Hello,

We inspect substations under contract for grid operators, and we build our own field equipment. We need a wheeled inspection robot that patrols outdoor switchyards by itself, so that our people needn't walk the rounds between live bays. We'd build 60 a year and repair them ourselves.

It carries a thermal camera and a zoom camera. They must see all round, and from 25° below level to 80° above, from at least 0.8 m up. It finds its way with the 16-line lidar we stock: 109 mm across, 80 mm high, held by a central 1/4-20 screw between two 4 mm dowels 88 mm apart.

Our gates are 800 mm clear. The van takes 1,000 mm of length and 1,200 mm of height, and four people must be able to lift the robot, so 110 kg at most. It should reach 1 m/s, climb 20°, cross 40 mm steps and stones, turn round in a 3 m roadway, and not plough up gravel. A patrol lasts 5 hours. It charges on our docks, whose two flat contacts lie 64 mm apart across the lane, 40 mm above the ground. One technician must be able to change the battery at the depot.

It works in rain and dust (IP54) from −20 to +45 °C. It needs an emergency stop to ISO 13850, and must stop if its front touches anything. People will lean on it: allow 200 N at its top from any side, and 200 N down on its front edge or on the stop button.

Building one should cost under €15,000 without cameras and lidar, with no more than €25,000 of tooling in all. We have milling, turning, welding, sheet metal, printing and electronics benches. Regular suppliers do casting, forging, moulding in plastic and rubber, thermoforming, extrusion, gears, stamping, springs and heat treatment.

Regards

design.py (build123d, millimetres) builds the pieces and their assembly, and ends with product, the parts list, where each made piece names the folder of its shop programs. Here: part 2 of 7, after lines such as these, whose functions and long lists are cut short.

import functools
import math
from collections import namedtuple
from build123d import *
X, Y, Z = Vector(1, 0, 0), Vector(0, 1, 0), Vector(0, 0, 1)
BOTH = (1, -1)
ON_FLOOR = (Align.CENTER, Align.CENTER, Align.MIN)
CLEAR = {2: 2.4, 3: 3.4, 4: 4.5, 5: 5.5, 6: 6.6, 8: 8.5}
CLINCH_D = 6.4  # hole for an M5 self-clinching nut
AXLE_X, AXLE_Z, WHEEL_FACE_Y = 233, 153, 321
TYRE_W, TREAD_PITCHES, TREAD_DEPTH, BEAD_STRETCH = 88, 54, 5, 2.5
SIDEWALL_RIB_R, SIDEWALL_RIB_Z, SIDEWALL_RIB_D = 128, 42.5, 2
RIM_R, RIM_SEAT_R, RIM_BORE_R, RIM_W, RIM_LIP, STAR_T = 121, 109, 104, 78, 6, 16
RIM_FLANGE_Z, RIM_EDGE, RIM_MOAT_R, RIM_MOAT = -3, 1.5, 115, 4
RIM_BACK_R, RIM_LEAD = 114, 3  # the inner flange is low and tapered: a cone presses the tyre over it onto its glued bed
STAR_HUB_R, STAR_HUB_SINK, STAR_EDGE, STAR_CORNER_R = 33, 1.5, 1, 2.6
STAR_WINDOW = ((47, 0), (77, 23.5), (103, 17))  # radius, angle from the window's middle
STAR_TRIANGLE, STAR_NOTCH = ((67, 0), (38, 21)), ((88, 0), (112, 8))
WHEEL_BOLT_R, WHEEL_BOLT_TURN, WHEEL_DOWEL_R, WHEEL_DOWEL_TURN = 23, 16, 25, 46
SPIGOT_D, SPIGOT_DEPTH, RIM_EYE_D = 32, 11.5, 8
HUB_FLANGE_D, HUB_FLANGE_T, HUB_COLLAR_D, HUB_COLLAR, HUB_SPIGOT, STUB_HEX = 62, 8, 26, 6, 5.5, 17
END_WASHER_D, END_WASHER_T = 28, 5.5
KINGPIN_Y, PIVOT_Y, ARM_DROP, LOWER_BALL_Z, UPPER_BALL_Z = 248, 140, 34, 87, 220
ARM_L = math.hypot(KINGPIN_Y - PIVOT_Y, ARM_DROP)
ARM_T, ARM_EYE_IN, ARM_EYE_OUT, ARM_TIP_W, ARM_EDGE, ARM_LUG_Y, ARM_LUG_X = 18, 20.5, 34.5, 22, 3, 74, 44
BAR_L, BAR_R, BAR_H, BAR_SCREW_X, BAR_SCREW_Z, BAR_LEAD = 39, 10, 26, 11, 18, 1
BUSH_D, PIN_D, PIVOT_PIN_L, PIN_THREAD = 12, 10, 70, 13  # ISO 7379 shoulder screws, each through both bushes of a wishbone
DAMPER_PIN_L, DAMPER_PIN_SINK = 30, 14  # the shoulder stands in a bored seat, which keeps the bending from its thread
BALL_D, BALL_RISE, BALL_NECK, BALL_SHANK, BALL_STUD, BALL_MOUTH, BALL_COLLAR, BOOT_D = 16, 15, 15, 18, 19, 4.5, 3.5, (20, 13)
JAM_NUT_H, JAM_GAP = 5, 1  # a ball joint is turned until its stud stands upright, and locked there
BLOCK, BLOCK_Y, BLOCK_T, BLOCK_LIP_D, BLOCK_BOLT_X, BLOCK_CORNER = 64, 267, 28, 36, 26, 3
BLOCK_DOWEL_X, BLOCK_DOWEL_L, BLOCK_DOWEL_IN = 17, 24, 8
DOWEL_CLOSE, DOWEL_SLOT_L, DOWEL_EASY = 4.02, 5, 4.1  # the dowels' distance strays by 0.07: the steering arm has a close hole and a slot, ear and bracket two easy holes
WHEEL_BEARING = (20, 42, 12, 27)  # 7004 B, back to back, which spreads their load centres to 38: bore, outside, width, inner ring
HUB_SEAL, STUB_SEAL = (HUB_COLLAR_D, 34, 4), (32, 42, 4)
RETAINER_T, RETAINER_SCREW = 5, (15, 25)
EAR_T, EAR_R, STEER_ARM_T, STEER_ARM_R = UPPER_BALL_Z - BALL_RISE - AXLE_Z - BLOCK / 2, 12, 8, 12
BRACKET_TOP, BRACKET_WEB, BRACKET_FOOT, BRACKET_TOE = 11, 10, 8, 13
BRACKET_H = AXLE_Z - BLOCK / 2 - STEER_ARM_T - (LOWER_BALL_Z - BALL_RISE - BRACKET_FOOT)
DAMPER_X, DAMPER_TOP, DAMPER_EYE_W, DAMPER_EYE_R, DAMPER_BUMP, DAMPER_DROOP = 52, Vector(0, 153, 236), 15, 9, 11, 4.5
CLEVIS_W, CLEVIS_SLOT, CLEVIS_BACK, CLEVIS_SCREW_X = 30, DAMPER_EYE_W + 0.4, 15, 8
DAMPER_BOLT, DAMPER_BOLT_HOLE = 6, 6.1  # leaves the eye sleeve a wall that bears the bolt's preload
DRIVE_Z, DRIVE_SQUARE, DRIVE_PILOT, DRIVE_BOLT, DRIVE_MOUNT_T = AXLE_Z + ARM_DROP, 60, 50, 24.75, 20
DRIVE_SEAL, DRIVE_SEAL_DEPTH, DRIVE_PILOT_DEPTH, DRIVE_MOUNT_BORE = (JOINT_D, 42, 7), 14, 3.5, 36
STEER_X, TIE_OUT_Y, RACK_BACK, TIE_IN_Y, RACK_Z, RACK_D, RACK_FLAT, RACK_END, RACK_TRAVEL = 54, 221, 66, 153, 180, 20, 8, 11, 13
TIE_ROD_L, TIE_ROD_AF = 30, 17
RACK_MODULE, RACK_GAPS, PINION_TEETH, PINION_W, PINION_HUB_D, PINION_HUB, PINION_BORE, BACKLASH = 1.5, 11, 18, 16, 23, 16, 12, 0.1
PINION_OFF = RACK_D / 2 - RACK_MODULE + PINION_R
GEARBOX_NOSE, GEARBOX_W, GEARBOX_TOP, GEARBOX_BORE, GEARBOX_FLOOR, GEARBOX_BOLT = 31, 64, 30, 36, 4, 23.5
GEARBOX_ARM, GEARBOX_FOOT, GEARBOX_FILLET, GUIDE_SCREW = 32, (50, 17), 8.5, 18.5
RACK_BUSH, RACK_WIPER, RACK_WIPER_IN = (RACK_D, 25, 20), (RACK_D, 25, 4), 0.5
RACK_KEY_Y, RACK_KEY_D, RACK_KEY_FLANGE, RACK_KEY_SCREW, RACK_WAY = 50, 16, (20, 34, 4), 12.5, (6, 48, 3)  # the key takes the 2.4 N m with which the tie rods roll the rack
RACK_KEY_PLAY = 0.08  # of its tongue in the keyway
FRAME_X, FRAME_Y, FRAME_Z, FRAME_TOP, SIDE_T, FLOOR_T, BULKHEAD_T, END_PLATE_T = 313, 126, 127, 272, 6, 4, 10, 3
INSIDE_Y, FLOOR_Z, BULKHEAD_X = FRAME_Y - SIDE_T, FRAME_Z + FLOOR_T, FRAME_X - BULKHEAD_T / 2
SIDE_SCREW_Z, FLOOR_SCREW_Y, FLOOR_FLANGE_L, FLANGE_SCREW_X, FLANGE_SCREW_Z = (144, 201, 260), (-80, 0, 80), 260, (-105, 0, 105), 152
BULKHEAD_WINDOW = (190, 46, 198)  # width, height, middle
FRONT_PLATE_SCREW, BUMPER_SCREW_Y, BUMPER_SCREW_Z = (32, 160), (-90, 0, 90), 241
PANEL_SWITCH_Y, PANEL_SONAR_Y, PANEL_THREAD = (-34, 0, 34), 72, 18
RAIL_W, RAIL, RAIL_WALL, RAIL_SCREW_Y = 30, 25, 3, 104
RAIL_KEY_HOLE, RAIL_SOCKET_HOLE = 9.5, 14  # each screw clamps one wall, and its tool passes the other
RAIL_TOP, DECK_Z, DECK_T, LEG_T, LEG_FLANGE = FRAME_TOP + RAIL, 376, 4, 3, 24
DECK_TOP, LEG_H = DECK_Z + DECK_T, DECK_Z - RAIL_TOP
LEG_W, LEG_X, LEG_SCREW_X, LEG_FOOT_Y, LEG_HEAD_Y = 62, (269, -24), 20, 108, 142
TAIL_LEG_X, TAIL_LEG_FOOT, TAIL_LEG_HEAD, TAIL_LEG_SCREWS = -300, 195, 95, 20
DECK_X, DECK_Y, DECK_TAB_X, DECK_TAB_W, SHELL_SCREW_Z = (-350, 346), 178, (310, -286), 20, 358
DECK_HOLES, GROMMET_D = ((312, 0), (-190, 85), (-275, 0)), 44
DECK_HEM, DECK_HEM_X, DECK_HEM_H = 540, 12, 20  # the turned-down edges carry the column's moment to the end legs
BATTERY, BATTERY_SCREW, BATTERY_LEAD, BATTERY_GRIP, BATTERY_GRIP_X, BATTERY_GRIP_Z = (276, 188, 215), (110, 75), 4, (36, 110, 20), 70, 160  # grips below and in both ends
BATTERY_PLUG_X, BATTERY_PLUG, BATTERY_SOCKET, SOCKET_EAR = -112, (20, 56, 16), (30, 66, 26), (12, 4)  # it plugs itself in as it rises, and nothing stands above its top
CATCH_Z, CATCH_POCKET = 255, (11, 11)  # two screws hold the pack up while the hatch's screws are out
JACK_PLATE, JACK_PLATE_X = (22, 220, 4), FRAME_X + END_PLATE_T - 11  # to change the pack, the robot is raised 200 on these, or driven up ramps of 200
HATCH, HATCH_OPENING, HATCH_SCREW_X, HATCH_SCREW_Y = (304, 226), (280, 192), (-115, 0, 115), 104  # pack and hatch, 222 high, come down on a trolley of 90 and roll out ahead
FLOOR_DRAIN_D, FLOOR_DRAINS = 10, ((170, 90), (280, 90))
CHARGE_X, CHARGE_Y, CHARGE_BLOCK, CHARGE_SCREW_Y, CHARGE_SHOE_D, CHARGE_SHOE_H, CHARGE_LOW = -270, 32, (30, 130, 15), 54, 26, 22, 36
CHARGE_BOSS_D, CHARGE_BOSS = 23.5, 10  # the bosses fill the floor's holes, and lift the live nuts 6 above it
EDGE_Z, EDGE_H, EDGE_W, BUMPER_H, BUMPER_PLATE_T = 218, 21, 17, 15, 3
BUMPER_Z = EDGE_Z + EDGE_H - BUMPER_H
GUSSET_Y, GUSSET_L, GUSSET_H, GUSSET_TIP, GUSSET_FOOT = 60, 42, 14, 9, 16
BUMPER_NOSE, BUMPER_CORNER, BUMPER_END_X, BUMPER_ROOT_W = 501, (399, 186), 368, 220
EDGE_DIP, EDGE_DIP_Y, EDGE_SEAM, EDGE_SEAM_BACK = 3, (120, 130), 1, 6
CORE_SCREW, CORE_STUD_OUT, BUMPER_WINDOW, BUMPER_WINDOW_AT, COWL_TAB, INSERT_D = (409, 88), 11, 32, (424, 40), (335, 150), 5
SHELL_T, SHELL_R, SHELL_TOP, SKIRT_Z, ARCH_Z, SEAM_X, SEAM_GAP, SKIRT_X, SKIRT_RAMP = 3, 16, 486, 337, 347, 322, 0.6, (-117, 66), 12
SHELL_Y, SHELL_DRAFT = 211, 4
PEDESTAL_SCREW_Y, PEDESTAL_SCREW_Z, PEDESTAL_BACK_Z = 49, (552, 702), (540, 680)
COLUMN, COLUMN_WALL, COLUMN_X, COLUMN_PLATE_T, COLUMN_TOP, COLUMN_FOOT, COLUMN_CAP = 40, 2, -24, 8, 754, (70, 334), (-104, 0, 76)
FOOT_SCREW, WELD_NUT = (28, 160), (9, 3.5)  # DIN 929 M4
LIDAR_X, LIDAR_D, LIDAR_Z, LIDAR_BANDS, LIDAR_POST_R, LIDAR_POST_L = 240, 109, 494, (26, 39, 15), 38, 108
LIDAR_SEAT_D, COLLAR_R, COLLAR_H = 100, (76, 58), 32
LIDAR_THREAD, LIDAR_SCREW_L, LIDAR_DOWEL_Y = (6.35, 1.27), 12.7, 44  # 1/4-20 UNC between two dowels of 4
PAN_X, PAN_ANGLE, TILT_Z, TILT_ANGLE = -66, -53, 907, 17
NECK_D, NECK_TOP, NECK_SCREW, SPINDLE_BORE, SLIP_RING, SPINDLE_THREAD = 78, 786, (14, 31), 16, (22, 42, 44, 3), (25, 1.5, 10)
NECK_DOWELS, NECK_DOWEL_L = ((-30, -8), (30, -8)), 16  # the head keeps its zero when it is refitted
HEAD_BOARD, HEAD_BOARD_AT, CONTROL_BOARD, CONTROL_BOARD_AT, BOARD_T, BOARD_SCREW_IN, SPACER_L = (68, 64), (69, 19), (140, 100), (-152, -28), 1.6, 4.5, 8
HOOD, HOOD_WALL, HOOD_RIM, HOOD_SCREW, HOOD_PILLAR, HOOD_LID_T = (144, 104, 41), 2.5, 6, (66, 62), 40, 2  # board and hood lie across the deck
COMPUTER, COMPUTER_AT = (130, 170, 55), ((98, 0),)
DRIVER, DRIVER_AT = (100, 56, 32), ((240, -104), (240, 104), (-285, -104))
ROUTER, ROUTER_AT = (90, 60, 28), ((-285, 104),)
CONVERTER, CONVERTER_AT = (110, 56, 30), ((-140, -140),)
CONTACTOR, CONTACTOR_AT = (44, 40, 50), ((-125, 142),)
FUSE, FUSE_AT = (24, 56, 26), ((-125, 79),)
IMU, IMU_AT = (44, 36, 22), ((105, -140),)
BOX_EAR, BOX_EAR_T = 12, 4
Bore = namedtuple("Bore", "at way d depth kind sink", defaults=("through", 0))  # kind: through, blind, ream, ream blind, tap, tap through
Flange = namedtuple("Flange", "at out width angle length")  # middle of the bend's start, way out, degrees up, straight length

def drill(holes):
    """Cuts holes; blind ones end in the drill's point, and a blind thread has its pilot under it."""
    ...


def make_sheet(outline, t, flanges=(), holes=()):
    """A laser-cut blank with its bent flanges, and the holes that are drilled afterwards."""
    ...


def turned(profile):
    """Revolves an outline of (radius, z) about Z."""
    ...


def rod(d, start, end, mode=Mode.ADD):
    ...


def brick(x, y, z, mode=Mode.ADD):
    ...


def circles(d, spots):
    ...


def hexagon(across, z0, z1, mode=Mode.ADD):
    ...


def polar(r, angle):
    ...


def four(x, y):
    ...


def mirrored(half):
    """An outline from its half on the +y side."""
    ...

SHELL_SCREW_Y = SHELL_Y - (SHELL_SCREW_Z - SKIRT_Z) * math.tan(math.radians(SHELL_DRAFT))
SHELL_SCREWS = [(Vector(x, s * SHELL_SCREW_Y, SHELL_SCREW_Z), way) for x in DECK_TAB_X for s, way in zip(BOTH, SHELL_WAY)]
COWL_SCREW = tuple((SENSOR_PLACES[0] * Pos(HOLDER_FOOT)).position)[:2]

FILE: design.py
# ---------------------------------------------------------------- bumper


def bumper_outline(inset=0, back=0):
    with BuildSketch() as outline:
        Polygon(*mirrored([(BUMPER_NOSE, 0), BUMPER_CORNER, (300, BUMPER_CORNER[1])]), align=None)
        fillet([v for v in outline.vertices() if v.X > 350], EDGE_W + 6)
        if inset:
            offset(amount=-inset)
        split(bisect_by=Plane.YZ.offset(BUMPER_END_X + back))
    return outline.sketch


BUMPER_BEND_X = FRAME_X + END_PLATE_T + 2 * BUMPER_PLATE_T
BUMPER_FLANGES = [Flange((BUMPER_BEND_X, 0), (-1, 0), BUMPER_ROOT_W, 90, 24)]
BUMPER_BOLTS = [(x, s * y) for x, y in (COWL_SCREW, CORE_SCREW) for s in BOTH]
BUMPER_PLATE_HOLES = [Bore((FRAME_X + END_PLATE_T, y, BUMPER_SCREW_Z - BUMPER_Z + BUMPER_PLATE_T), X, CLEAR[5], BUMPER_PLATE_T) for y in BUMPER_SCREW_Y]


def bumper_plate_outline():
    with BuildSketch() as outline:
        add(bumper_outline(EDGE_W + 2))
        Polygon(*mirrored([(BUMPER_END_X, BUMPER_CORNER[1] - EDGE_W - 2), (BUMPER_BEND_X + 8, BUMPER_ROOT_W / 2), (BUMPER_BEND_X, BUMPER_ROOT_W / 2)]), align=None)
        with Locations(*BUMPER_BOLTS):
            Circle(CLEAR[4] / 2, mode=Mode.SUBTRACT)
        with Locations(*[(BUMPER_WINDOW_AT[0], s * BUMPER_WINDOW_AT[1]) for s in BOTH]):
            RectangleRounded(BUMPER_WINDOW, BUMPER_WINDOW, 4, mode=Mode.SUBTRACT)
    return outline.sketch


def make_bumper_plate():
    return make_sheet(bumper_plate_outline(), BUMPER_PLATE_T, BUMPER_FLANGES, BUMPER_PLATE_HOLES)


def make_bumper_core():
    with BuildPart() as core:
        extrude(bumper_outline(EDGE_W), BUMPER_H, dir=Z)
        extrude(bumper_outline(EDGE_W + 4, 4), BUMPER_H - 3, dir=Z, mode=Mode.SUBTRACT)  # hollow below
        for x, y in BUMPER_BOLTS:
            rod(14, (x, y, 0), (x, y, BUMPER_H - 1))
            rod(INSERT_D, (x, y, 0), (x, y, 9 if x == CORE_SCREW[0] else BUMPER_H), Mode.SUBTRACT)
    return core.part


def make_safety_edge():
    """Lower across the middle, with a seam on each side of its corner pieces."""
    with BuildPart() as edge:
        extrude(bumper_outline(), EDGE_H, dir=Z)
        fillet([e for e in edge.edges() if e.center().X > BUMPER_END_X + 1 and abs(e.center().Z - EDGE_H / 2) > 5], 1.5)
        extrude(bumper_outline(EDGE_W), EDGE_H, dir=Z, mode=Mode.SUBTRACT)
        with BuildSketch(Plane.YZ.offset(BUMPER_END_X)):
            Polygon(*[(s * y, EDGE_H - dip) for s in BOTH for y, dip in zip(EDGE_DIP_Y[::s], (EDGE_DIP, 0)[::s])], align=None)
        extrude(amount=BUMPER_NOSE - BUMPER_END_X, mode=Mode.SUBTRACT)
        with BuildSketch():
            with Locations(*[(BUMPER_CORNER[0] + a * EDGE_SEAM_BACK, s * BUMPER_CORNER[1]) for a in (0.5, -1.5) for s in BOTH]):
                Rectangle(EDGE_SEAM, 2 * EDGE_W)
            add(bumper_outline(EDGE_SEAM), mode=Mode.SUBTRACT)
        extrude(amount=EDGE_H, mode=Mode.SUBTRACT)
    return edge.part


GUSSET_Z = BUMPER_Z - BUMPER_PLATE_T - GUSSET_H / 2
GUSSET_SCREWS = [(s * GUSSET_Y, GUSSET_Z) for s in BOTH]
GUSSET_FLANGES = [Flange((2 * BUMPER_PLATE_T, 0), (-1, 0), GUSSET_H, 90, GUSSET_FOOT)]
GUSSET_EYE = 2 * BUMPER_PLATE_T + GUSSET_FOOT - GUSSET_H / 2
GUSSET_HOLES = [Bore((0, 0, GUSSET_EYE), X, CLEAR[5], BUMPER_PLATE_T)]


def gusset_outline():
    root, top = 2 * BUMPER_PLATE_T, GUSSET_H / 2
    with BuildSketch() as outline:
        Polygon((root, top), (root, -top), (root + 6, -top), (GUSSET_L, top - GUSSET_TIP), (GUSSET_L, top), align=None)
        fillet(outline.vertices().group_by(Axis.X)[-1].sort_by(Axis.Y)[0], 3)
    return outline.sketch


def make_bumper_gusset():
    return make_sheet(gusset_outline(), BUMPER_PLATE_T, GUSSET_FLANGES, GUSSET_HOLES)


# ---------------------------------------------------------------- wheel

RIM_HOLES = [
    *[Bore((*polar(WHEEL_BOLT_R, 90 + WHEEL_BOLT_TURN + 60 * k), -STAR_HUB_SINK), -Z, CLEAR[6], STAR_T - STAR_HUB_SINK) for k in range(6)],
    *[Bore((*polar(WHEEL_DOWEL_R, 90 + WHEEL_DOWEL_TURN + 180 * k), -STAR_HUB_SINK), -Z, 4.2, STAR_T - STAR_HUB_SINK) for k in range(2)],
    Bore((0, 0, -STAR_HUB_SINK), -Z, RIM_EYE_D, STAR_T - SPIGOT_DEPTH - STAR_HUB_SINK),
]
RIM_SEAT_Z = (RIM_LIP - RIM_W, RIM_FLANGE_Z - RIM_LIP)
RIM_PROFILE = [
    (0, 0), (RIM_SEAT_R, 0), (RIM_SEAT_R, RIM_FLANGE_Z), (RIM_R - RIM_EDGE, RIM_FLANGE_Z), (RIM_R, RIM_FLANGE_Z - RIM_EDGE), (RIM_R, RIM_SEAT_Z[1]), (RIM_SEAT_R, RIM_SEAT_Z[1]),
    (RIM_SEAT_R, RIM_SEAT_Z[0]), (RIM_BACK_R, RIM_SEAT_Z[0]), (RIM_BACK_R, RIM_LEAD - RIM_W), (RIM_BACK_R - RIM_LEAD, -RIM_W), (RIM_BORE_R + RIM_EDGE, -RIM_W), (RIM_BORE_R, RIM_EDGE - RIM_W),
    (RIM_BORE_R, -STAR_T), (SPIGOT_D / 2 + 0.5, -STAR_T), (SPIGOT_D / 2, 0.5 - STAR_T), (SPIGOT_D / 2, SPIGOT_DEPTH - STAR_T), (0, SPIGOT_DEPTH - STAR_T),
]


def star_shapes(corners, turn, arc=False):
    """Six rounded openings, each from the polar corners of its half."""
    points = [polar(r, a) for r, a in corners[:0:-1]] + [polar(r, -a) for r, a in corners]
    with BuildSketch() as one:
        with BuildLine():
            Polyline(*points, close=not arc)
            if arc:
                ThreePointArc(points[-1], (corners[-1][0], 0), points[0])
        make_face()
        fillet(one.vertices(), STAR_CORNER_R)
    return [one.sketch.face().rotate(Axis.Z, turn + 60 * k) for k in range(6)]


def star_openings():
    return star_shapes(STAR_WINDOW, 0, arc=True) + star_shapes(STAR_TRIANGLE, 30)


def star_moat():
    """The sunk ring round the star, with a notch in each spoke's end."""
    with BuildSketch() as moat:
        Circle(RIM_MOAT_R)
        Circle(RIM_SEAT_R, mode=Mode.SUBTRACT)
        add(star_shapes(STAR_NOTCH, 30))
    return moat.sketch


def make_rim():
    with BuildPart() as rim:
        turned(RIM_PROFILE)
        extrude(star_openings(), STAR_T, dir=-Z, mode=Mode.SUBTRACT)
        chamfer([e for w in rim.faces().sort_by(Axis.Z)[-1].inner_wires() for e in w.edges()], STAR_EDGE)
        extrude(star_moat(), RIM_MOAT, dir=-Z, mode=Mode.SUBTRACT)
        rod(2 * STAR_HUB_R, (0, 0, 0), (0, 0, -STAR_HUB_SINK), Mode.SUBTRACT)
        drill(RIM_HOLES)
    return rim.part


def make_tyre():
    half, bead, floor = TYRE_W / 2, (RIM_SEAT_Z[1] - RIM_SEAT_Z[0]) / 2, AXLE_Z - TREAD_DEPTH
    with BuildPart() as tyre:
        with BuildSketch(Plane.XZ):
            with BuildLine():
                for s, flange in zip(BOTH, (RIM_R + 0.5, RIM_BACK_R + 0.5)):
                    Polyline((flange, s * (half - 6)), (flange, s * bead), (RIM_SEAT_R - BEAD_STRETCH, s * bead), (RIM_SEAT_R - BEAD_STRETCH, 0))
                    ThreePointArc((flange, s * (half - 6)), (134, s * half), (146, s * (half - 5)))
                    Polyline((146, s * (half - 5)), (151, s * 27), (AXLE_Z, s * 9), (AXLE_Z, 0))
            make_face()
            with Locations(*[(AXLE_Z, z) for z in (-18, 0, 18)]):
                Rectangle(2 * TREAD_DEPTH + 1, 2.5, mode=Mode.SUBTRACT)
            with Locations(*[(SIDEWALL_RIB_R, s * SIDEWALL_RIB_Z) for s in BOTH]):
                Circle(SIDEWALL_RIB_D / 2)
        revolve(axis=Axis.Z)
        zigzag = [(3.5 if k % 2 else -3.5, 9 * k) for k in range(-4, 5)]
        groove = Face(Wire.make_polygon([(floor, u + 2.2, v) for u, v in zigzag] + [(floor, u - 2.2, v) for u, v in reversed(zigzag)]))
        notches = [Face(Wire.make_polygon([(138, 0, s * (half + 1)), (155, -5, s * (half + 1)), (155, 5, s * (half + 1))])) for s in BOTH]
        cuts = [Solid.extrude(groove, X * 10), *[Solid.extrude(n, Vector(7, 0, -12 * s)).rotate(Axis.Z, 180 / TREAD_PITCHES) for n, s in zip(notches, BOTH)]]
        add([c.rotate(Axis.Z, 360 * k / TREAD_PITCHES) for k in range(TREAD_PITCHES) for c in cuts], mode=Mode.SUBTRACT)
    return tyre.part


HUB_HOLES = [Bore((*h.at[:2], 0), -Z, 6, HUB_FLANGE_T, "tap through") for h in RIM_HOLES[:6]] + [Bore((*h.at[:2], 0), -Z, 3.98, HUB_FLANGE_T, "ream") for h in RIM_HOLES[6:8]]
HUB_PROFILE = [
    (STUB_HEX / 2, HUB_SPIGOT), (SPIGOT_D / 2 - 0.55, HUB_SPIGOT), (SPIGOT_D / 2 - 0.05, HUB_SPIGOT - 0.5), (SPIGOT_D / 2 - 0.05, 0), (HUB_FLANGE_D / 2 - 0.5, 0), (HUB_FLANGE_D / 2, -0.5),
    (HUB_FLANGE_D / 2, -HUB_FLANGE_T), (HUB_COLLAR_D / 2, -HUB_FLANGE_T), (HUB_COLLAR_D / 2, -HUB_FLANGE_T - HUB_COLLAR), (STUB_HEX / 2, -HUB_FLANGE_T - HUB_COLLAR),
]
END_WASHER_PROFILE = [(CLEAR[6] / 2, 0), (END_WASHER_D / 2, 0), (END_WASHER_D / 2, END_WASHER_T - 0.5), (END_WASHER_D / 2 - 0.5, END_WASHER_T), (6.75, END_WASHER_T), (CLEAR[6] / 2, END_WASHER_T - 3.45)]


def make_wheel_hub():
    with BuildPart() as hub:
        turned(HUB_PROFILE)
        hexagon(STUB_HEX + 0.05, -20, 20, Mode.SUBTRACT)
        drill(HUB_HOLES)
    return hub.part


def make_turned(profile, holes=()):
    with BuildPart() as part:
        turned(profile)
        if holes:
            drill(holes)
    return part.part


# ---------------------------------------------------------------- knuckle and suspension

BLOCK_MID = BLOCK_T / 2
BLOCK_BOLTS = [(s * BLOCK_BOLT_X, BLOCK_Y + BLOCK_MID - KINGPIN_Y) for s in BOTH]  # seen from above, from the kingpin
KNUCKLE_BACK = BLOCK_Y + BLOCK_T - KINGPIN_Y
BLOCK_DOWELS = [(s * BLOCK_DOWEL_X, BLOCK_BOLTS[0][1]) for s in BOTH]
HUB_BLOCK_HOLES = [
    *[Bore((x, y, 0), Z, 4, 8.5, "tap") for x, y in four(*RETAINER_SCREW)], *[Bore((s * BLOCK_BOLT_X, BLOCK / 2, BLOCK_MID), -Y, CLEAR[6], BLOCK) for s in BOTH],
    *[Bore((x, y, BLOCK_MID), Y * -math.copysign(1, y), 3.98, BLOCK_DOWEL_IN + 1, "ream blind") for x, y in four(BLOCK_DOWEL_X, BLOCK / 2)],
]


def dowel_holes(top, depth):
    """For the two dowels that set a piece of the knuckle on the hub block."""
    return [Bore((x, y, top), -Z, DOWEL_EASY, depth, "ream") for x, y in BLOCK_DOWELS]


def make_hub_block():
    with BuildPart() as block:
        with BuildSketch():
            RectangleRounded(BLOCK, BLOCK, BLOCK_CORNER / 2)
        extrude(amount=BLOCK_T)
        drill([Bore((0, 0, 0), Z, WHEEL_BEARING[1], 2 * WHEEL_BEARING[2], sink=WHEEL_BEARING[1] + 1), Bore((0, 0, BLOCK_T), -Z, HUB_SEAL[1], BLOCK_T, sink=HUB_SEAL[1] + 1), *HUB_BLOCK_HOLES])
    return block.part


RETAINER_HOLES = [Bore((x, y, 0), Z, CLEAR[4], RETAINER_T, sink=9) for x, y in four(*RETAINER_SCREW)]


def make_bearing_retainer():
    """Holds the outer rings in, and carries the inner seal."""
    with BuildPart() as retainer:
        with BuildSketch():
            RectangleRounded(BLOCK - 10, BLOCK - 3, 6)
            Circle(BLOCK_LIP_D / 2, mode=Mode.SUBTRACT)
        extrude(amount=RETAINER_T)
        drill([Bore((0, 0, 0), Z, *STUB_SEAL[1:], sink=STUB_SEAL[1] + 1), *RETAINER_HOLES])
    return retainer.part


UPPER_EAR_HOLES = [Bore((0, 0, EAR_T), -Z, 8, EAR_T, "tap through"), *[Bore((x, y, EAR_T), -Z, CLEAR[6], EAR_T) for x, y in BLOCK_BOLTS], *dowel_holes(EAR_T, EAR_T)]


def make_upper_ear():
    with BuildPart() as ear:
        with BuildSketch() as outline:
            Polygon((BLOCK / 2, KNUCKLE_BACK), (-BLOCK / 2, KNUCKLE_BACK), (-BLOCK / 2, KNUCKLE_BACK - BLOCK_T), (-EAR_R + 3, -EAR_R), (EAR_R - 3, -EAR_R), (BLOCK / 2, KNUCKLE_BACK - BLOCK_T), align=None)
            fillet(outline.vertices().group_by(Axis.Y)[0], EAR_R)
            fillet([v for v in outline.vertices() if v.Y > 10], BLOCK_CORNER)
        extrude(amount=EAR_T)
        drill(UPPER_EAR_HOLES)
    return ear.part


STEER_BALL, STEER_ARM_HOLES = (-STEER_X, TIE_OUT_Y - KINGPIN_Y), [Bore((*BLOCK_DOWELS[1], STEER_ARM_T), -Z, DOWEL_CLOSE, STEER_ARM_T, "ream")]


def steering_arm_outline():
    x, y = STEER_BALL
    with BuildSketch() as outline:
        Polygon((BLOCK / 2 + 3, KNUCKLE_BACK), (-BLOCK / 2 - 8, KNUCKLE_BACK), (x - STEER_ARM_R, y + 8), (x - STEER_ARM_R, y - STEER_ARM_R), (x + STEER_ARM_R - 2, y - STEER_ARM_R), (-BLOCK / 2 + 6, KNUCKLE_BACK - BLOCK_T), (BLOCK / 2 + 3, KNUCKLE_BACK - BLOCK_T), align=None)
        fillet([v for v in outline.vertices() if v.X < 0], STEER_ARM_R - 1)
        fillet([v for v in outline.vertices() if v.X > BLOCK / 2 - 1], BLOCK_CORNER)
        circles(CLEAR[6], BLOCK_BOLTS)
        circles(CLEAR[8], [STEER_BALL])
    return outline.sketch


def steering_arm_slot():
    """Points at the first dowel, so that the second only keeps the arm from turning."""
    with BuildSketch() as slot:
        with Locations(BLOCK_DOWELS[0]):
            SlotOverall(DOWEL_SLOT_L, DOWEL_CLOSE)
    return slot.sketch


def make_steering_arm():
    with BuildPart() as arm:
        extrude(steering_arm_outline(), STEER_ARM_T, dir=Z)
        extrude(steering_arm_slot(), STEER_ARM_T, dir=Z, mode=Mode.SUBTRACT)
        drill(STEER_ARM_HOLES)
    return arm.part


LOWER_BRACKET_HOLES = [Bore((0, 0, 0), Z, CLEAR[8], BRACKET_FOOT), *[Bore((x, y, BRACKET_H), -Z, 6, BRACKET_TOP, "tap through") for x, y in BLOCK_BOLTS], *dowel_holes(BRACKET_H, BRACKET_TOP)]


def make_lower_bracket():
    with BuildPart() as bracket:
        brick((-BLOCK / 2, BLOCK / 2), (-BRACKET_TOE, KNUCKLE_BACK), (0, BRACKET_H))
        brick((-BLOCK, BLOCK), (-BLOCK, KNUCKLE_BACK - BLOCK_T), (BRACKET_FOOT, BRACKET_H), Mode.SUBTRACT)
        brick((-BLOCK, BLOCK), (-BLOCK, KNUCKLE_BACK - BRACKET_WEB), (BRACKET_FOOT, BRACKET_H - BRACKET_TOP), Mode.SUBTRACT)
        drill(LOWER_BRACKET_HOLES)
    return bracket.part


ARM_TIP = ARM_L - BALL_NECK - JAM_GAP - JAM_NUT_H
WISHBONE_HOLES = [Bore((0, ARM_TIP, 0), -Y, 10, BALL_SHANK - JAM_NUT_H + 3, "tap"), Bore((-ARM_EYE_OUT, 0, 0), X, BUSH_D, 2 * ARM_EYE_OUT, "ream")]
LUG_SEAT, LUG_HOLE = Bore((ARM_LUG_X, ARM_LUG_Y, 0), -X, PIN_D, DAMPER_PIN_SINK), Bore((ARM_LUG_X - DAMPER_PIN_SINK, ARM_LUG_Y, 0), -X, 8, PIN_THREAD + 2, "tap")


def make_wishbone(lug):
    """Pivots along x, ball joint toward +y; the lower one has a lug for the damper."""
    r = ARM_T / 2
    with BuildPart() as arm:
        with BuildSketch(Plane.XY.offset(-r)) as outline:
            half = [(0, ARM_L - 52), (ARM_EYE_IN, 18), (ARM_EYE_IN, -r), (ARM_EYE_OUT, -r), (ARM_EYE_OUT, 22), (ARM_TIP_W / 2, ARM_TIP - 10), (ARM_TIP_W / 2, ARM_TIP)]
            with_lug = [*half[:5], (ARM_LUG_X / 2, ARM_LUG_Y - 16), (ARM_LUG_X, ARM_LUG_Y - r), (ARM_LUG_X, ARM_LUG_Y + r), (ARM_TIP_W / 2, ARM_LUG_Y + r), half[-1]]
            Polygon(*(with_lug if lug else half), *[(-x, y) for x, y in half[:0:-1]], align=None)
            fillet([v for v in outline.vertices() if 0 < v.Y < ARM_TIP - 1 and abs(v.X) < ARM_LUG_X - 1], 6)
        extrude(amount=ARM_T)
        fillet([e for e in arm.edges() if abs(abs(e.center().Z) - r) < 0.01], ARM_EDGE)
        drill([*WISHBONE_HOLES, LUG_SEAT, LUG_HOLE] if lug else WISHBONE_HOLES)
    return arm.part


BAR_BACK = FRAME_Y - PIVOT_Y
PIVOT_BAR_HOLES = [Bore((0, 0, BAR_L / 2), -Z, PIN_D, BAR_L, "ream"), *[Bore((BAR_BACK, BAR_SCREW_Z, s * BAR_SCREW_X), X, 6, 14, "tap") for s in BOTH]]


def make_pivot_bar():
    """Pivot along z, x out from the side plate."""
    with BuildPart() as bar:
        with BuildSketch(Plane.XY.offset(-BAR_L / 2)) as outline:
            Polygon((BAR_BACK, -BAR_R), (BAR_R, -BAR_R), (BAR_R, BAR_H), (BAR_BACK, BAR_H), align=None)
            fillet(outline.vertices().group_by(Axis.X)[-1], BAR_R - 1)
        extrude(amount=BAR_L)
        chamfer([e for e in bar.edges() if abs(e.center().Z) > 1], BAR_LEAD)
        drill(PIVOT_BAR_HOLES)
    return bar.part


CLEVIS_X, CLEVIS_CHEEK = FRAME_Y - DAMPER_TOP.Y, (CLEVIS_W - CLEVIS_SLOT) / 2
CLEVIS_HOLES = [
    Bore((0, 0, CLEVIS_W / 2), -Z, DAMPER_BOLT_HOLE, CLEVIS_CHEEK), Bore((0, 0, -CLEVIS_W / 2), Z, DAMPER_BOLT, CLEVIS_CHEEK, "tap through"),
    *[Bore((CLEVIS_X, 0, s * CLEVIS_SCREW_X), X, 6, 11, "tap") for s in BOTH],
]


def make_damper_mount():
    """Damper pin along z, x out from the side plate."""
    with BuildPart() as mount:
        with BuildSketch(Plane.XY.offset(-CLEVIS_W / 2)) as outline:
            Polygon((CLEVIS_X, -DAMPER_EYE_R), (DAMPER_EYE_R, -DAMPER_EYE_R), (DAMPER_EYE_R, DAMPER_EYE_R), (CLEVIS_X, DAMPER_EYE_R), align=None)
            fillet(outline.vertices().group_by(Axis.X)[-1], DAMPER_EYE_R - 1)
        extrude(amount=CLEVIS_W)
        brick((CLEVIS_X + CLEVIS_BACK + 1, 20), (-20, 20), (-CLEVIS_SLOT / 2, CLEVIS_SLOT / 2), Mode.SUBTRACT)
        drill(CLEVIS_HOLES)
    return mount.part


EYE_SLEEVE_PROFILE = [(DAMPER_BOLT_HOLE / 2, 0), (PIN_D / 2 - 0.03, 0), (PIN_D / 2 - 0.03, CLEVIS_SLOT - 0.3), (PIN_D / 2 - 0.33, CLEVIS_SLOT), (DAMPER_BOLT_HOLE / 2, CLEVIS_SLOT)]


def make_eye_sleeve():
    """The damper's upper eye turns on it, and the bolt clamps it between the mount's cheeks."""
    with BuildPart() as sleeve:
        turned(EYE_SLEEVE_PROFILE)
    return sleeve.part


DRIVE_MOUNT_HOLES = [Bore((x, y, 0), Z, CLEAR[5], DRIVE_MOUNT_T) for x, y in four(DRIVE_BOLT, DRIVE_BOLT)]


def make_drive_mount():
    with BuildPart() as mount:
        with BuildSketch():
            RectangleRounded(DRIVE_SQUARE + 2, DRIVE_SQUARE + 2, 5)
        extrude(amount=DRIVE_MOUNT_T)
        drill([Bore((0, 0, 0), Z, DRIVE_PILOT, DRIVE_PILOT_DEPTH, sink=DRIVE_PILOT + 1), Bore((0, 0, 0), Z, DRIVE_SEAL[1], DRIVE_SEAL_DEPTH), Bore((0, 0, 0), Z, DRIVE_MOUNT_BORE, DRIVE_MOUNT_T), *DRIVE_MOUNT_HOLES])
    return mount.part


# ---------------------------------------------------------------- steering


def gear_face(module, teeth, backlash=0):
    """An involute wheel of 20 degrees, a tooth on +x."""
    pitch = module * teeth / 2
    base, root, tip = pitch * math.cos(math.radians(20)), pitch - 1.25 * module, pitch + module
    involute = lambda r: math.degrees(math.tan(a := math.acos(base / r)) - a)
    half = lambda r: 90 / teeth - math.degrees(backlash / 2 / pitch) + involute(pitch) - involute(max(r, base))
    start = max(base, root)
    radii, edges = (start, (start + tip) / 2, tip), []
    for k in range(teeth):
        at = lambda r, side, k=k: Vector(*polar(r, 360 * k / teeth + side * half(r)))
        edges += [Edge.make_three_point_arc(*[at(r, side) for r in radii]) for side in BOTH]
        edges += [Edge.make_line(at(tip, -1), at(tip, 1)), Edge.make_line(at(root, 1), at(root, -1, k + 1))]
        if root < base:
            edges += [Edge.make_line(at(root, side), at(base, side)) for side in BOTH]
    return Face(Wire(edges))


PINION_KEY = (4, PINION_BORE / 2 + 1.8)  # DIN 6885
PINION_HOLES = [Bore((0, PINION_HUB_D / 2, PINION_W / 2 + PINION_HUB / 2), -Y, 4, (PINION_HUB_D - PINION_BORE) / 2 + 1, "tap through")]


def make_pinion():
    with BuildPart() as pinion:
        extrude(Pos(0, 0, -PINION_W / 2) * gear_face(RACK_MODULE, PINION_TEETH, BACKLASH), PINION_W, dir=Z)
        rod(PINION_HUB_D, (0, 0, 0), (0, 0, PINION_W / 2 + PINION_HUB))
        rod(PINION_BORE, (0, 0, -20), (0, 0, 40), Mode.SUBTRACT)
        brick((0, PINION_KEY[1]), (-PINION_KEY[0] / 2, PINION_KEY[0] / 2), (-20, 40), Mode.SUBTRACT)
        drill(PINION_HOLES)
    return pinion.part

RACK_HALF, RACK_WAY_Z = TIE_IN_Y + RACK_END, RACK_D / 2 - RACK_WAY[2]
RACK_HOLES = [Bore((0, s * TIE_IN_Y, -RACK_FLAT), Z, 8, RACK_D / 2 + RACK_FLAT, "tap through") for s in BOTH]


def make_rack():
    pitch, line, lean = math.pi * RACK_MODULE, RACK_D / 2 - RACK_MODULE, math.tan(math.radians(20))
    gap = lambda x: pitch / 4 + BACKLASH / 2 + (x - line) * lean
    with BuildPart() as rack:
        rod(RACK_D - 0.05, (0, -RACK_HALF, 0), (0, RACK_HALF, 0))
        with BuildSketch():
            with GridLocations(1, pitch, 1, RACK_GAPS):
                Polygon(*mirrored([(x, gap(x)) for x in (RACK_D / 2 + 0.2, line - 1.25 * RACK_MODULE)]), align=None)
        extrude(amount=RACK_D, both=True, mode=Mode.SUBTRACT)
        for s in BOTH:
            brick((-RACK_D, RACK_D), sorted((s * (TIE_IN_Y - RACK_END), s * (RACK_HALF + 1))), (-RACK_D, -RACK_FLAT), Mode.SUBTRACT)
        with BuildSketch(Plane((0, RACK_KEY_Y, RACK_WAY_Z))):
            SlotOverall(RACK_WAY[1], RACK_WAY[0], rotation=90)
        extrude(amount=RACK_WAY[2], mode=Mode.SUBTRACT)
        drill(RACK_HOLES)
    return rack.part


RACK_KEY_SCREWS, RACK_KEY_SHOULDER, RACK_KEY_TIP = [(0, s * RACK_KEY_SCREW) for s in BOTH], RACK_D / 2 + 0.5 - GEARBOX_TOP, RACK_WAY_Z + 0.3 - GEARBOX_TOP
RACK_KEY_HOLES = [Bore((x, y, 0), Z, CLEAR[4], RACK_KEY_FLANGE[2]) for x, y in RACK_KEY_SCREWS]


def make_rack_key():
    """Stands in a reamed hole of the housing; its tongue runs in the rack's keyway, and keeps the teeth square to the pinion."""
    with BuildPart() as key:
        with BuildSketch():
            RectangleRounded(*RACK_KEY_FLANGE[:2], 4)
        extrude(amount=RACK_KEY_FLANGE[2])
        rod(RACK_KEY_D - 0.02, (0, 0, 0), (0, 0, RACK_KEY_TIP))
        for s in BOTH:
            brick(sorted((s * (RACK_WAY[0] - RACK_KEY_PLAY) / 2, s * RACK_KEY_D)), (-RACK_KEY_D, RACK_KEY_D), (RACK_KEY_TIP, RACK_KEY_SHOULDER), Mode.SUBTRACT)
        drill(RACK_KEY_HOLES)
    return key.part


GEARBOX_STEPS = (RACK_KEY_Y + RACK_KEY_FLANGE[1] / 2 + 1, -GEARBOX_W / 2)  # where each arm's top steps down
GEARBOX_HOLES = [
    *[Bore((x, y, GEARBOX_TOP), -Z, 5, 12, "tap") for x, y in four(GEARBOX_BOLT, GEARBOX_BOLT)],
    *[Bore((-PINION_OFF, RACK_KEY_Y + y, GEARBOX_TOP), -Z, 4, 8, "tap") for x, y in RACK_KEY_SCREWS], Bore((-PINION_OFF, RACK_KEY_Y, GEARBOX_TOP), -Z, RACK_KEY_D, GEARBOX_TOP, "ream"),
]
GEARBOX_END_HOLES = [
    Bore((-PINION_OFF, -INSIDE_Y, 0), Y, RACK_BUSH[1], 2 * INSIDE_Y, "ream"),
    *[Bore((x - PINION_OFF, y, 0), Y * -math.copysign(1, y), 5, 12, "tap") for x, y in four(GUIDE_SCREW, INSIDE_Y)],
]


def make_steering_housing():
    """Spans the frame, packed with grease; it holds both the rack's bushes and the motor's register, and so sets the mesh."""
    arm, foot, neck = GEARBOX_ARM / 2, GEARBOX_FOOT[0] / 2, INSIDE_Y - GEARBOX_FOOT[1]
    half = [(GEARBOX_NOSE + PINION_OFF, GEARBOX_W / 2), (arm, GEARBOX_W / 2), (arm, neck), (foot, neck), (foot, INSIDE_Y), (-foot, INSIDE_Y), (-foot, neck), (-arm, neck)]
    with BuildPart() as housing:
        with BuildSketch(Plane((-PINION_OFF, 0, -arm))) as outline:
            Polygon(*mirrored(half), align=None)
            fillet([v for v in outline.vertices() if abs(v.X) < arm + 1], GEARBOX_FILLET)
            fillet(outline.vertices().group_by(Axis.X)[-1], 4)
        extrude(amount=arm + GEARBOX_TOP)
        for s, step in zip(BOTH, GEARBOX_STEPS):
            brick((-GEARBOX_W, GEARBOX_W), sorted((step, s * INSIDE_Y)), (arm, GEARBOX_TOP), Mode.SUBTRACT)
        drill([Bore((0, 0, GEARBOX_TOP), -Z, GEARBOX_BORE, GEARBOX_TOP + arm - GEARBOX_FLOOR, sink=GEARBOX_BORE + 1), *GEARBOX_HOLES, *GEARBOX_END_HOLES])
    return housing.part


TIE_ROD_HOLES = [Bore((0, 0, z), way, 10, TIE_ROD_L / 2, "tap through") for z, way in ((TIE_ROD_L, -Z), (0, Z))]  # right-hand outside, left-hand at the rack: turning it sets the toe


def make_tie_rod():
    with BuildPart() as tie:
        hexagon(TIE_ROD_AF, 0, TIE_ROD_L)
        drill(TIE_ROD_HOLES)
    return tie.part


# ---------------------------------------------------------------- frame

BAR_Z = (LOWER_BALL_Z + ARM_DROP, UPPER_BALL_Z + ARM_DROP)
BAR_SCREWS = [(s * BAR_SCREW_X, z + up * BAR_SCREW_Z) for z, up in zip(BAR_Z, BOTH) for s in BOTH]  # from the axle
CLEVIS_SCREWS = [(DAMPER_X + s * CLEVIS_SCREW_X, DAMPER_TOP.Z) for s in BOTH]
DRIVE_SCREWS = [(x, DRIVE_Z + z) for x, z in four(DRIVE_BOLT, DRIVE_BOLT)]
GUIDE_SCREWS = [(s * GUIDE_SCREW - RACK_BACK, RACK_Z) for s in BOTH]
SIDE_SCREWS = [(a * BULKHEAD_X, z) for a in BOTH for z in SIDE_SCREW_Z]
SIDE_PLATE_HOLES = [Bore((0, CATCH_Z, 0), Z, 8, SIDE_T, "tap through")]


def side_plate_outline():
    with BuildSketch() as outline:
        with Locations((0, (FRAME_Z + FRAME_TOP) / 2)):
            RectangleRounded(2 * (FRAME_X + END_PLATE_T), FRAME_TOP - FRAME_Z, 2)
        for d, spots in ((DRIVE_MOUNT_BORE, [(0, DRIVE_Z)]), (RACK_D + 2, [(-RACK_BACK, RACK_Z)]), (CLEAR[6], BAR_SCREWS + CLEVIS_SCREWS), (CLEAR[5], DRIVE_SCREWS + GUIDE_SCREWS)):
            circles(d, [(a * (AXLE_X + x), z) for a in BOTH for x, z in spots])
        circles(CLEAR[5], SIDE_SCREWS + [(x, FLANGE_SCREW_Z) for x in FLANGE_SCREW_X])
    return outline.sketch


def make_side_plate():
    return make_sheet(side_plate_outline(), SIDE_T, holes=SIDE_PLATE_HOLES)


FRONT_PLATE_SCREWS = [*[(y, BUMPER_SCREW_Z) for y in BUMPER_SCREW_Y], FRONT_PLATE_SCREW]
REAR_PANEL_SCREWS = [(s * y, z) for y, z in ((BUMPER_SCREW_Y[-1], BUMPER_SCREW_Z), FRONT_PLATE_SCREW) for s in BOTH]
BULKHEAD_HOLES = [
    *[Bore((s * INSIDE_Y, z, BULKHEAD_T / 2), X * -s, 5, 9.5, "tap") for s in BOTH for z in SIDE_SCREW_Z],
    *[Bore((y, FLOOR_Z, BULKHEAD_T / 2), Y, 5, 12, "tap") for y in FLOOR_SCREW_Y],
    *[Bore((s * RAIL_SCREW_Y, FRAME_TOP, BULKHEAD_T / 2), -Y, 5, 12, "tap") for s in BOTH],
    *[Bore((y, z, BULKHEAD_T), -Z, 5, BULKHEAD_T, "tap through") for y, z in sorted({*FRONT_PLATE_SCREWS, *REAR_PANEL_SCREWS})],
]


def bulkhead_outline():
    with BuildSketch() as outline:
        with Locations((0, (FLOOR_Z + FRAME_TOP) / 2)):
            Rectangle(2 * INSIDE_Y, FRAME_TOP - FLOOR_Z)
        with Locations((0, BULKHEAD_WINDOW[2])):
            RectangleRounded(*BULKHEAD_WINDOW[:2], 8, mode=Mode.SUBTRACT)
    return outline.sketch


def make_bulkhead():
    return make_sheet(bulkhead_outline(), BULKHEAD_T, holes=BULKHEAD_HOLES)


def make_end_plate(screws, parts=()):
    with BuildPart() as plate:
        with BuildSketch():
            with Locations((0, (FRAME_Z + FRAME_TOP) / 2)):
                RectangleRounded(2 * INSIDE_Y - 1, FRAME_TOP - FRAME_Z, 2)
            circles(CLEAR[5], screws)
            if parts:
                circles(PANEL_THREAD + 0.3, [(y, BULKHEAD_WINDOW[2]) for y in parts])
        extrude(amount=END_PLATE_T)
    return plate.part


def make_front_plate():
    return make_end_plate(FRONT_PLATE_SCREWS + GUSSET_SCREWS)


def make_rear_panel():
    return make_end_plate(REAR_PANEL_SCREWS, (*PANEL_SWITCH_Y, PANEL_SONAR_Y, -PANEL_SONAR_Y))


FLOOR_BEND_Y = INSIDE_Y - 2 * FLOOR_T
FLOOR_FLANGES = [Flange((0, s * FLOOR_BEND_Y), (0, s), FLOOR_FLANGE_L, 90, 28) for s in BOTH]
FLOOR_SCREWS = [(a * BULKHEAD_X, y) for a in BOTH for y in FLOOR_SCREW_Y]
HATCH_SCREWS = [(x, s * HATCH_SCREW_Y) for s in BOTH for x in HATCH_SCREW_X]
FLOOR_HOLES = [
    *[Bore((x, s * INSIDE_Y, FLANGE_SCREW_Z - FRAME_Z), Y * -s, CLINCH_D, FLOOR_T) for s in BOTH for x in FLANGE_SCREW_X],
    *[Bore((x, y, 0), Z, d, FLOOR_T) for d, spots in ((CLEAR[5], FLOOR_SCREWS), (CLINCH_D, HATCH_SCREWS)) for x, y in spots],
]
CHARGE_SCREWS = [(CHARGE_X, s * CHARGE_SCREW_Y) for s in BOTH]


def floor_outline():
    with BuildSketch() as outline:
        Rectangle(2 * FRAME_X, 2 * INSIDE_Y)
        with Locations(*[(0, s * (FLOOR_BEND_Y + 10)) for s in BOTH]):
            Rectangle(FLOOR_FLANGE_L, 20, mode=Mode.SUBTRACT)
        with Locations(*four(FLOOR_FLANGE_L / 2 + 2.5, FLOOR_BEND_Y + 5)):
            SlotOverall(20, 5, rotation=90, mode=Mode.SUBTRACT)
        circles(CLEAR[5], CHARGE_SCREWS)
        RectangleRounded(*HATCH_OPENING, 8, mode=Mode.SUBTRACT)
        circles(CHARGE_BOSS_D + 0.5, [(CHARGE_X, s * CHARGE_Y) for s in BOTH])
        circles(FLOOR_DRAIN_D, [at for drain in FLOOR_DRAINS for at in four(*drain)])
    return outline.sketch


def make_floor():
    return make_sheet(floor_outline(), FLOOR_T, FLOOR_FLANGES, FLOOR_HOLES)


def hatch_outline():
    with BuildSketch() as outline:
        RectangleRounded(*HATCH, 10)
        circles(CLEAR[5], HATCH_SCREWS)
        circles(CLEAR[6], four(*BATTERY_SCREW))
        with Locations(*[(s * BATTERY_GRIP_X, 0) for s in BOTH]):
            RectangleRounded(*BATTERY_GRIP[:2], 8, mode=Mode.SUBTRACT)
    return outline.sketch


def make_battery_hatch():
    return make_sheet(hatch_outline(), FLOOR_T)


JACK_PLATE_HOLES = [Bore((BULKHEAD_X - JACK_PLATE_X, y, 0), Z, CLEAR[5], JACK_PLATE[2], sink=11.2) for y in FLOOR_SCREW_Y]


def jack_plate_outline():
    with BuildSketch() as outline:
        RectangleRounded(*JACK_PLATE[:2], 3)
    return outline.sketch


def make_jack_plate():
    return make_sheet(jack_plate_outline(), JACK_PLATE[2], holes=JACK_PLATE_HOLES)


LEG_FOOT_SCREWS = [*[x + s * LEG_SCREW_X for x in LEG_X for s in BOTH], TAIL_LEG_X + TAIL_LEG_SCREWS, TAIL_LEG_X + TAIL_LEG_FOOT - TAIL_LEG_SCREWS]
LEG_HEAD_SCREWS = [*LEG_FOOT_SCREWS[:-1], TAIL_LEG_X + TAIL_LEG_HEAD - TAIL_LEG_SCREWS]
RAIL_Y = FRAME_Y - RAIL_W / 2


def rail_holes(side):
    rows = (((BULKHEAD_X, -BULKHEAD_X), RAIL_SCREW_Y, (RAIL_KEY_HOLE, CLEAR[5])), (LEG_FOOT_SCREWS, LEG_FOOT_Y, (CLEAR[5], RAIL_SOCKET_HOLE)))
    return [Bore((x, side * (y - RAIL_Y), up * RAIL / 2), Z * -up, d, RAIL_WALL) for xs, y, sizes in rows for x in xs for up, d in zip(BOTH, sizes)]


def make_rail(side):
    with BuildPart() as rail:
        with BuildSketch(Plane.YZ):
            Rectangle(RAIL_W, RAIL)
            Rectangle(RAIL_W - 2 * RAIL_WALL, RAIL - 2 * RAIL_WALL, mode=Mode.SUBTRACT)
        extrude(amount=FRAME_X + END_PLATE_T, both=True)
        drill(rail_holes(side))
    return rail.part


def leg(foot=LEG_W, head=LEG_W, hand=1, inset=LEG_W / 2 - LEG_SCREW_X):
    """Outline, thickness, flanges and holes of a Z-shaped deck leg, from its upright edge."""
    low, high, web_y = 2 * LEG_T, LEG_H - 2 * LEG_T, FRAME_Y - LEG_T
    with BuildSketch() as outline:
        Polygon(*[(hand * x, y) for x, y in ((0, low), (foot, low), (foot, low + 10), (head, high - 10), (head, high), (0, high))][::hand], align=None)
    flanges = [Flange((hand * foot / 2, low), (0, -1), foot, -90, LEG_FLANGE), Flange((hand * head / 2, high), (0, 1), head, 90, LEG_FLANGE)]
    holes = [Bore((hand * x, 0, LEG_FOOT_Y - web_y), Y, CLEAR[5], LEG_T) for x in (inset, foot - inset)]
    holes += [Bore((hand * x, LEG_H, LEG_HEAD_Y - web_y), -Y, CLINCH_D, LEG_T) for x in (inset, head - inset)]
    return outline.sketch, LEG_T, flanges, holes


def tail_leg(side):
    return leg(TAIL_LEG_FOOT, TAIL_LEG_HEAD, -side, TAIL_LEG_SCREWS)


def make_deck_leg():
    return make_sheet(*leg())


def make_tail_leg(side):
    return make_sheet(*tail_leg(side))


def box_screws(size):
    return [(a * (size[0] + BOX_EAR) / 2, y) for a in BOTH for y in ((0,) if size[1] < 100 else (-size[1] / 3, size[1] / 3))]


BOXES = ((COMPUTER, COMPUTER_AT), (DRIVER, DRIVER_AT), (ROUTER, ROUTER_AT), (CONVERTER, CONVERTER_AT), (CONTACTOR, CONTACTOR_AT), (FUSE, FUSE_AT), (IMU, IMU_AT))
BOX_SCREWS = [(x + u, y + v) for size, spots in BOXES for x, y in spots for u, v in box_screws(size)]
LIDAR_POSTS = [polar(LIDAR_POST_R, 120 * k) for k in range(3)]
TAB_ANGLE = math.radians(90 - SHELL_DRAFT)
TAB_FACE_Y = SHELL_SCREW_Y - SHELL_T / math.sin(TAB_ANGLE)
TAB_BEND_Y = TAB_FACE_Y - 2 * DECK_T * math.sin(TAB_ANGLE) - (DECK_Z - DECK_T + 2 * DECK_T * math.cos(TAB_ANGLE) - SHELL_SCREW_Z) / math.tan(TAB_ANGLE)
DECK_BEND_Y = DECK_Y - 2 * DECK_T
DECK_FLANGES = [
    *[Flange((x, s * TAB_BEND_Y), (0, s), DECK_TAB_W, SHELL_DRAFT - 90, 22) for x in DECK_TAB_X for s in BOTH],
    *[Flange((DECK_HEM_X, s * DECK_BEND_Y), (0, s), DECK_HEM, -90, DECK_HEM_H) for s in BOTH],
]
FOOT_SCREWS = [(COLUMN_X + x, y) for x, y in four(*FOOT_SCREW)]
SOCKET_SCREWS = [(s * (BATTERY_SOCKET[0] + SOCKET_EAR[0]) / 2, 0) for s in BOTH]
HOOD_SCREWS = [(CONTROL_BOARD_AT[0] + y, CONTROL_BOARD_AT[1] - x) for x, y in four(*HOOD_SCREW)]
DECK_TAPS = [
    *[Bore((x, y, DECK_T), -Z, CLINCH_D, DECK_T) for x, y in FOOT_SCREWS],
    *[Bore((x, y, DECK_T), -Z, 4, DECK_T, "tap through") for x, y in BOX_SCREWS + HOOD_SCREWS + [(BATTERY_PLUG_X + u, v) for u, v in SOCKET_SCREWS]],
    *[Bore((x, y, DECK_T), -Z, 3, DECK_T, "tap through") for x, y in [(CONTROL_BOARD_AT[0] + v, CONTROL_BOARD_AT[1] - u) for u, v in four(*(v / 2 - BOARD_SCREW_IN for v in CONTROL_BOARD))]],
    *[Bore(at - way * SHELL_T - Z * DECK_Z, -way, 4, DECK_T, "tap through") for at, way in SHELL_SCREWS],
]


def deck_outline():
    with BuildSketch() as outline:
        with Locations((sum(DECK_X) / 2, 0)):
            RectangleRounded(DECK_X[1] - DECK_X[0], 2 * DECK_Y, 20)
        chamfered = [(DECK_X[0] + 30, DECK_Y + 1), (DECK_X[0] - 1, DECK_Y + 1), (DECK_X[0] - 1, DECK_Y - 30)]
        for s in BOTH:
            Polygon(*[(x, s * y) for x, y in chamfered][::s], align=None, mode=Mode.SUBTRACT)
        with Locations(*[(x, 0) for x in DECK_TAB_X]):
            Rectangle(DECK_TAB_W, 2 * TAB_BEND_Y)
        with Locations(*[(DECK_HEM_X, s * (DECK_BEND_Y + 10)) for s in BOTH]):
            Rectangle(DECK_HEM, 20, mode=Mode.SUBTRACT)
        with Locations(*[(DECK_HEM_X + x, y) for x, y in four(DECK_HEM / 2 + 2.5, DECK_BEND_Y + 5)]):
            SlotOverall(20, 5, rotation=90, mode=Mode.SUBTRACT)
        circles(GROMMET_D, DECK_HOLES)
        circles(CLEAR[5], [(x, s * LEG_HEAD_Y) for x in LEG_HEAD_SCREWS for s in BOTH] + [(LIDAR_X + x, y) for x, y in LIDAR_POSTS])
        circles(CLEAR[4], [(COWL_TAB[0], s * COWL_TAB[1]) for s in BOTH])
    return outline.sketch


def make_deck():
    return make_sheet(deck_outline(), DECK_T, DECK_FLANGES, DECK_TAPS)


COLUMN_L = COLUMN_TOP - DECK_TOP - 2 * COLUMN_PLATE_T
COLUMN_HOLES = [Bore((-COLUMN / 2, 0, z - DECK_TOP - COLUMN_PLATE_T), X, 6, COLUMN_WALL) for z in PEDESTAL_BACK_Z]


def make_column():
    with BuildPart() as column:
        with BuildSketch():
            RectangleRounded(COLUMN, COLUMN, 2 * COLUMN_WALL)
            RectangleRounded(COLUMN - 2 * COLUMN_WALL, COLUMN - 2 * COLUMN_WALL, COLUMN_WALL, mode=Mode.SUBTRACT)
        extrude(amount=COLUMN_L)
        drill(COLUMN_HOLES)
    return column.part


COLUMN_FOOT_HOLES, COLUMN_CAP_HOLES = ([Bore((x, y, COLUMN_PLATE_T), -Z, CLEAR[5], COLUMN_PLATE_T) for x, y in spots] for spots in (four(LEG_SCREW_X, LEG_HEAD_Y) + four(*FOOT_SCREW), four(*NECK_SCREW)))
COLUMN_CAP_DOWELS = [Bore((x, y, COLUMN_PLATE_T), -Z, 4.02, COLUMN_PLATE_T, "ream") for x, y in NECK_DOWELS]


def column_foot_outline():
    with BuildSketch() as outline:
        RectangleRounded(*COLUMN_FOOT, 6)
        circles(20, [(0, 0)])  # vents the weldment
    return outline.sketch


def make_column_foot():
    return make_sheet(column_foot_outline(), COLUMN_PLATE_T, holes=COLUMN_FOOT_HOLES)


def column_cap_outline():
    with BuildSketch() as outline:
        with Locations(((COLUMN_CAP[0] + COLUMN_CAP[1]) / 2 - PAN_X, 0)):
            RectangleRounded(COLUMN_CAP[1] - COLUMN_CAP[0], COLUMN_CAP[2], 6)
        circles(24, [(0, 0)])
    return outline.sketch


def make_column_cap():
    return make_sheet(column_cap_outline(), COLUMN_PLATE_T, holes=COLUMN_CAP_HOLES + COLUMN_CAP_DOWELS)


LIDAR_SEAT_T = LIDAR_Z - DECK_TOP - LIDAR_POST_L
LIDAR_DOWELS = [(0, s * LIDAR_DOWEL_Y) for s in BOTH]
LIDAR_SEAT_HOLES = [
    *[Bore((x, y, LIDAR_SEAT_T), -Z, CLEAR[5], LIDAR_SEAT_T, sink=11.2) for x, y in LIDAR_POSTS],
    *[Bore((x, y, LIDAR_SEAT_T), -Z, 3.98, LIDAR_SEAT_T, "ream") for x, y in LIDAR_DOWELS],
]
LIDAR_POST_D, LIDAR_POST_HOLES = 12, [Bore((0, 0, z), way, 5, 14, "tap") for z, way in ((0, Z), (LIDAR_POST_L, -Z))]


def lidar_seat_outline():
    with BuildSketch() as outline:
        Circle(LIDAR_SEAT_D / 2)
        circles(CLEAR[6], [(0, 0)])
        circles(16, [(-LIDAR_POST_R + 4, 0)])
    return outline.sketch


def make_lidar_seat():
    return make_sheet(lidar_seat_outline(), LIDAR_SEAT_T, holes=LIDAR_SEAT_HOLES)


def make_lidar_post():
    with BuildPart() as post:
        Cylinder(LIDAR_POST_D / 2, LIDAR_POST_L, align=ON_FLOOR)
        drill(LIDAR_POST_HOLES)
    return post.part


def hood_outline(grow):
    with BuildSketch() as outline:
        RectangleRounded(HOOD[0] + 2 * grow, HOOD[1] + 2 * grow, HOOD_WALL + grow)
    return outline.sketch
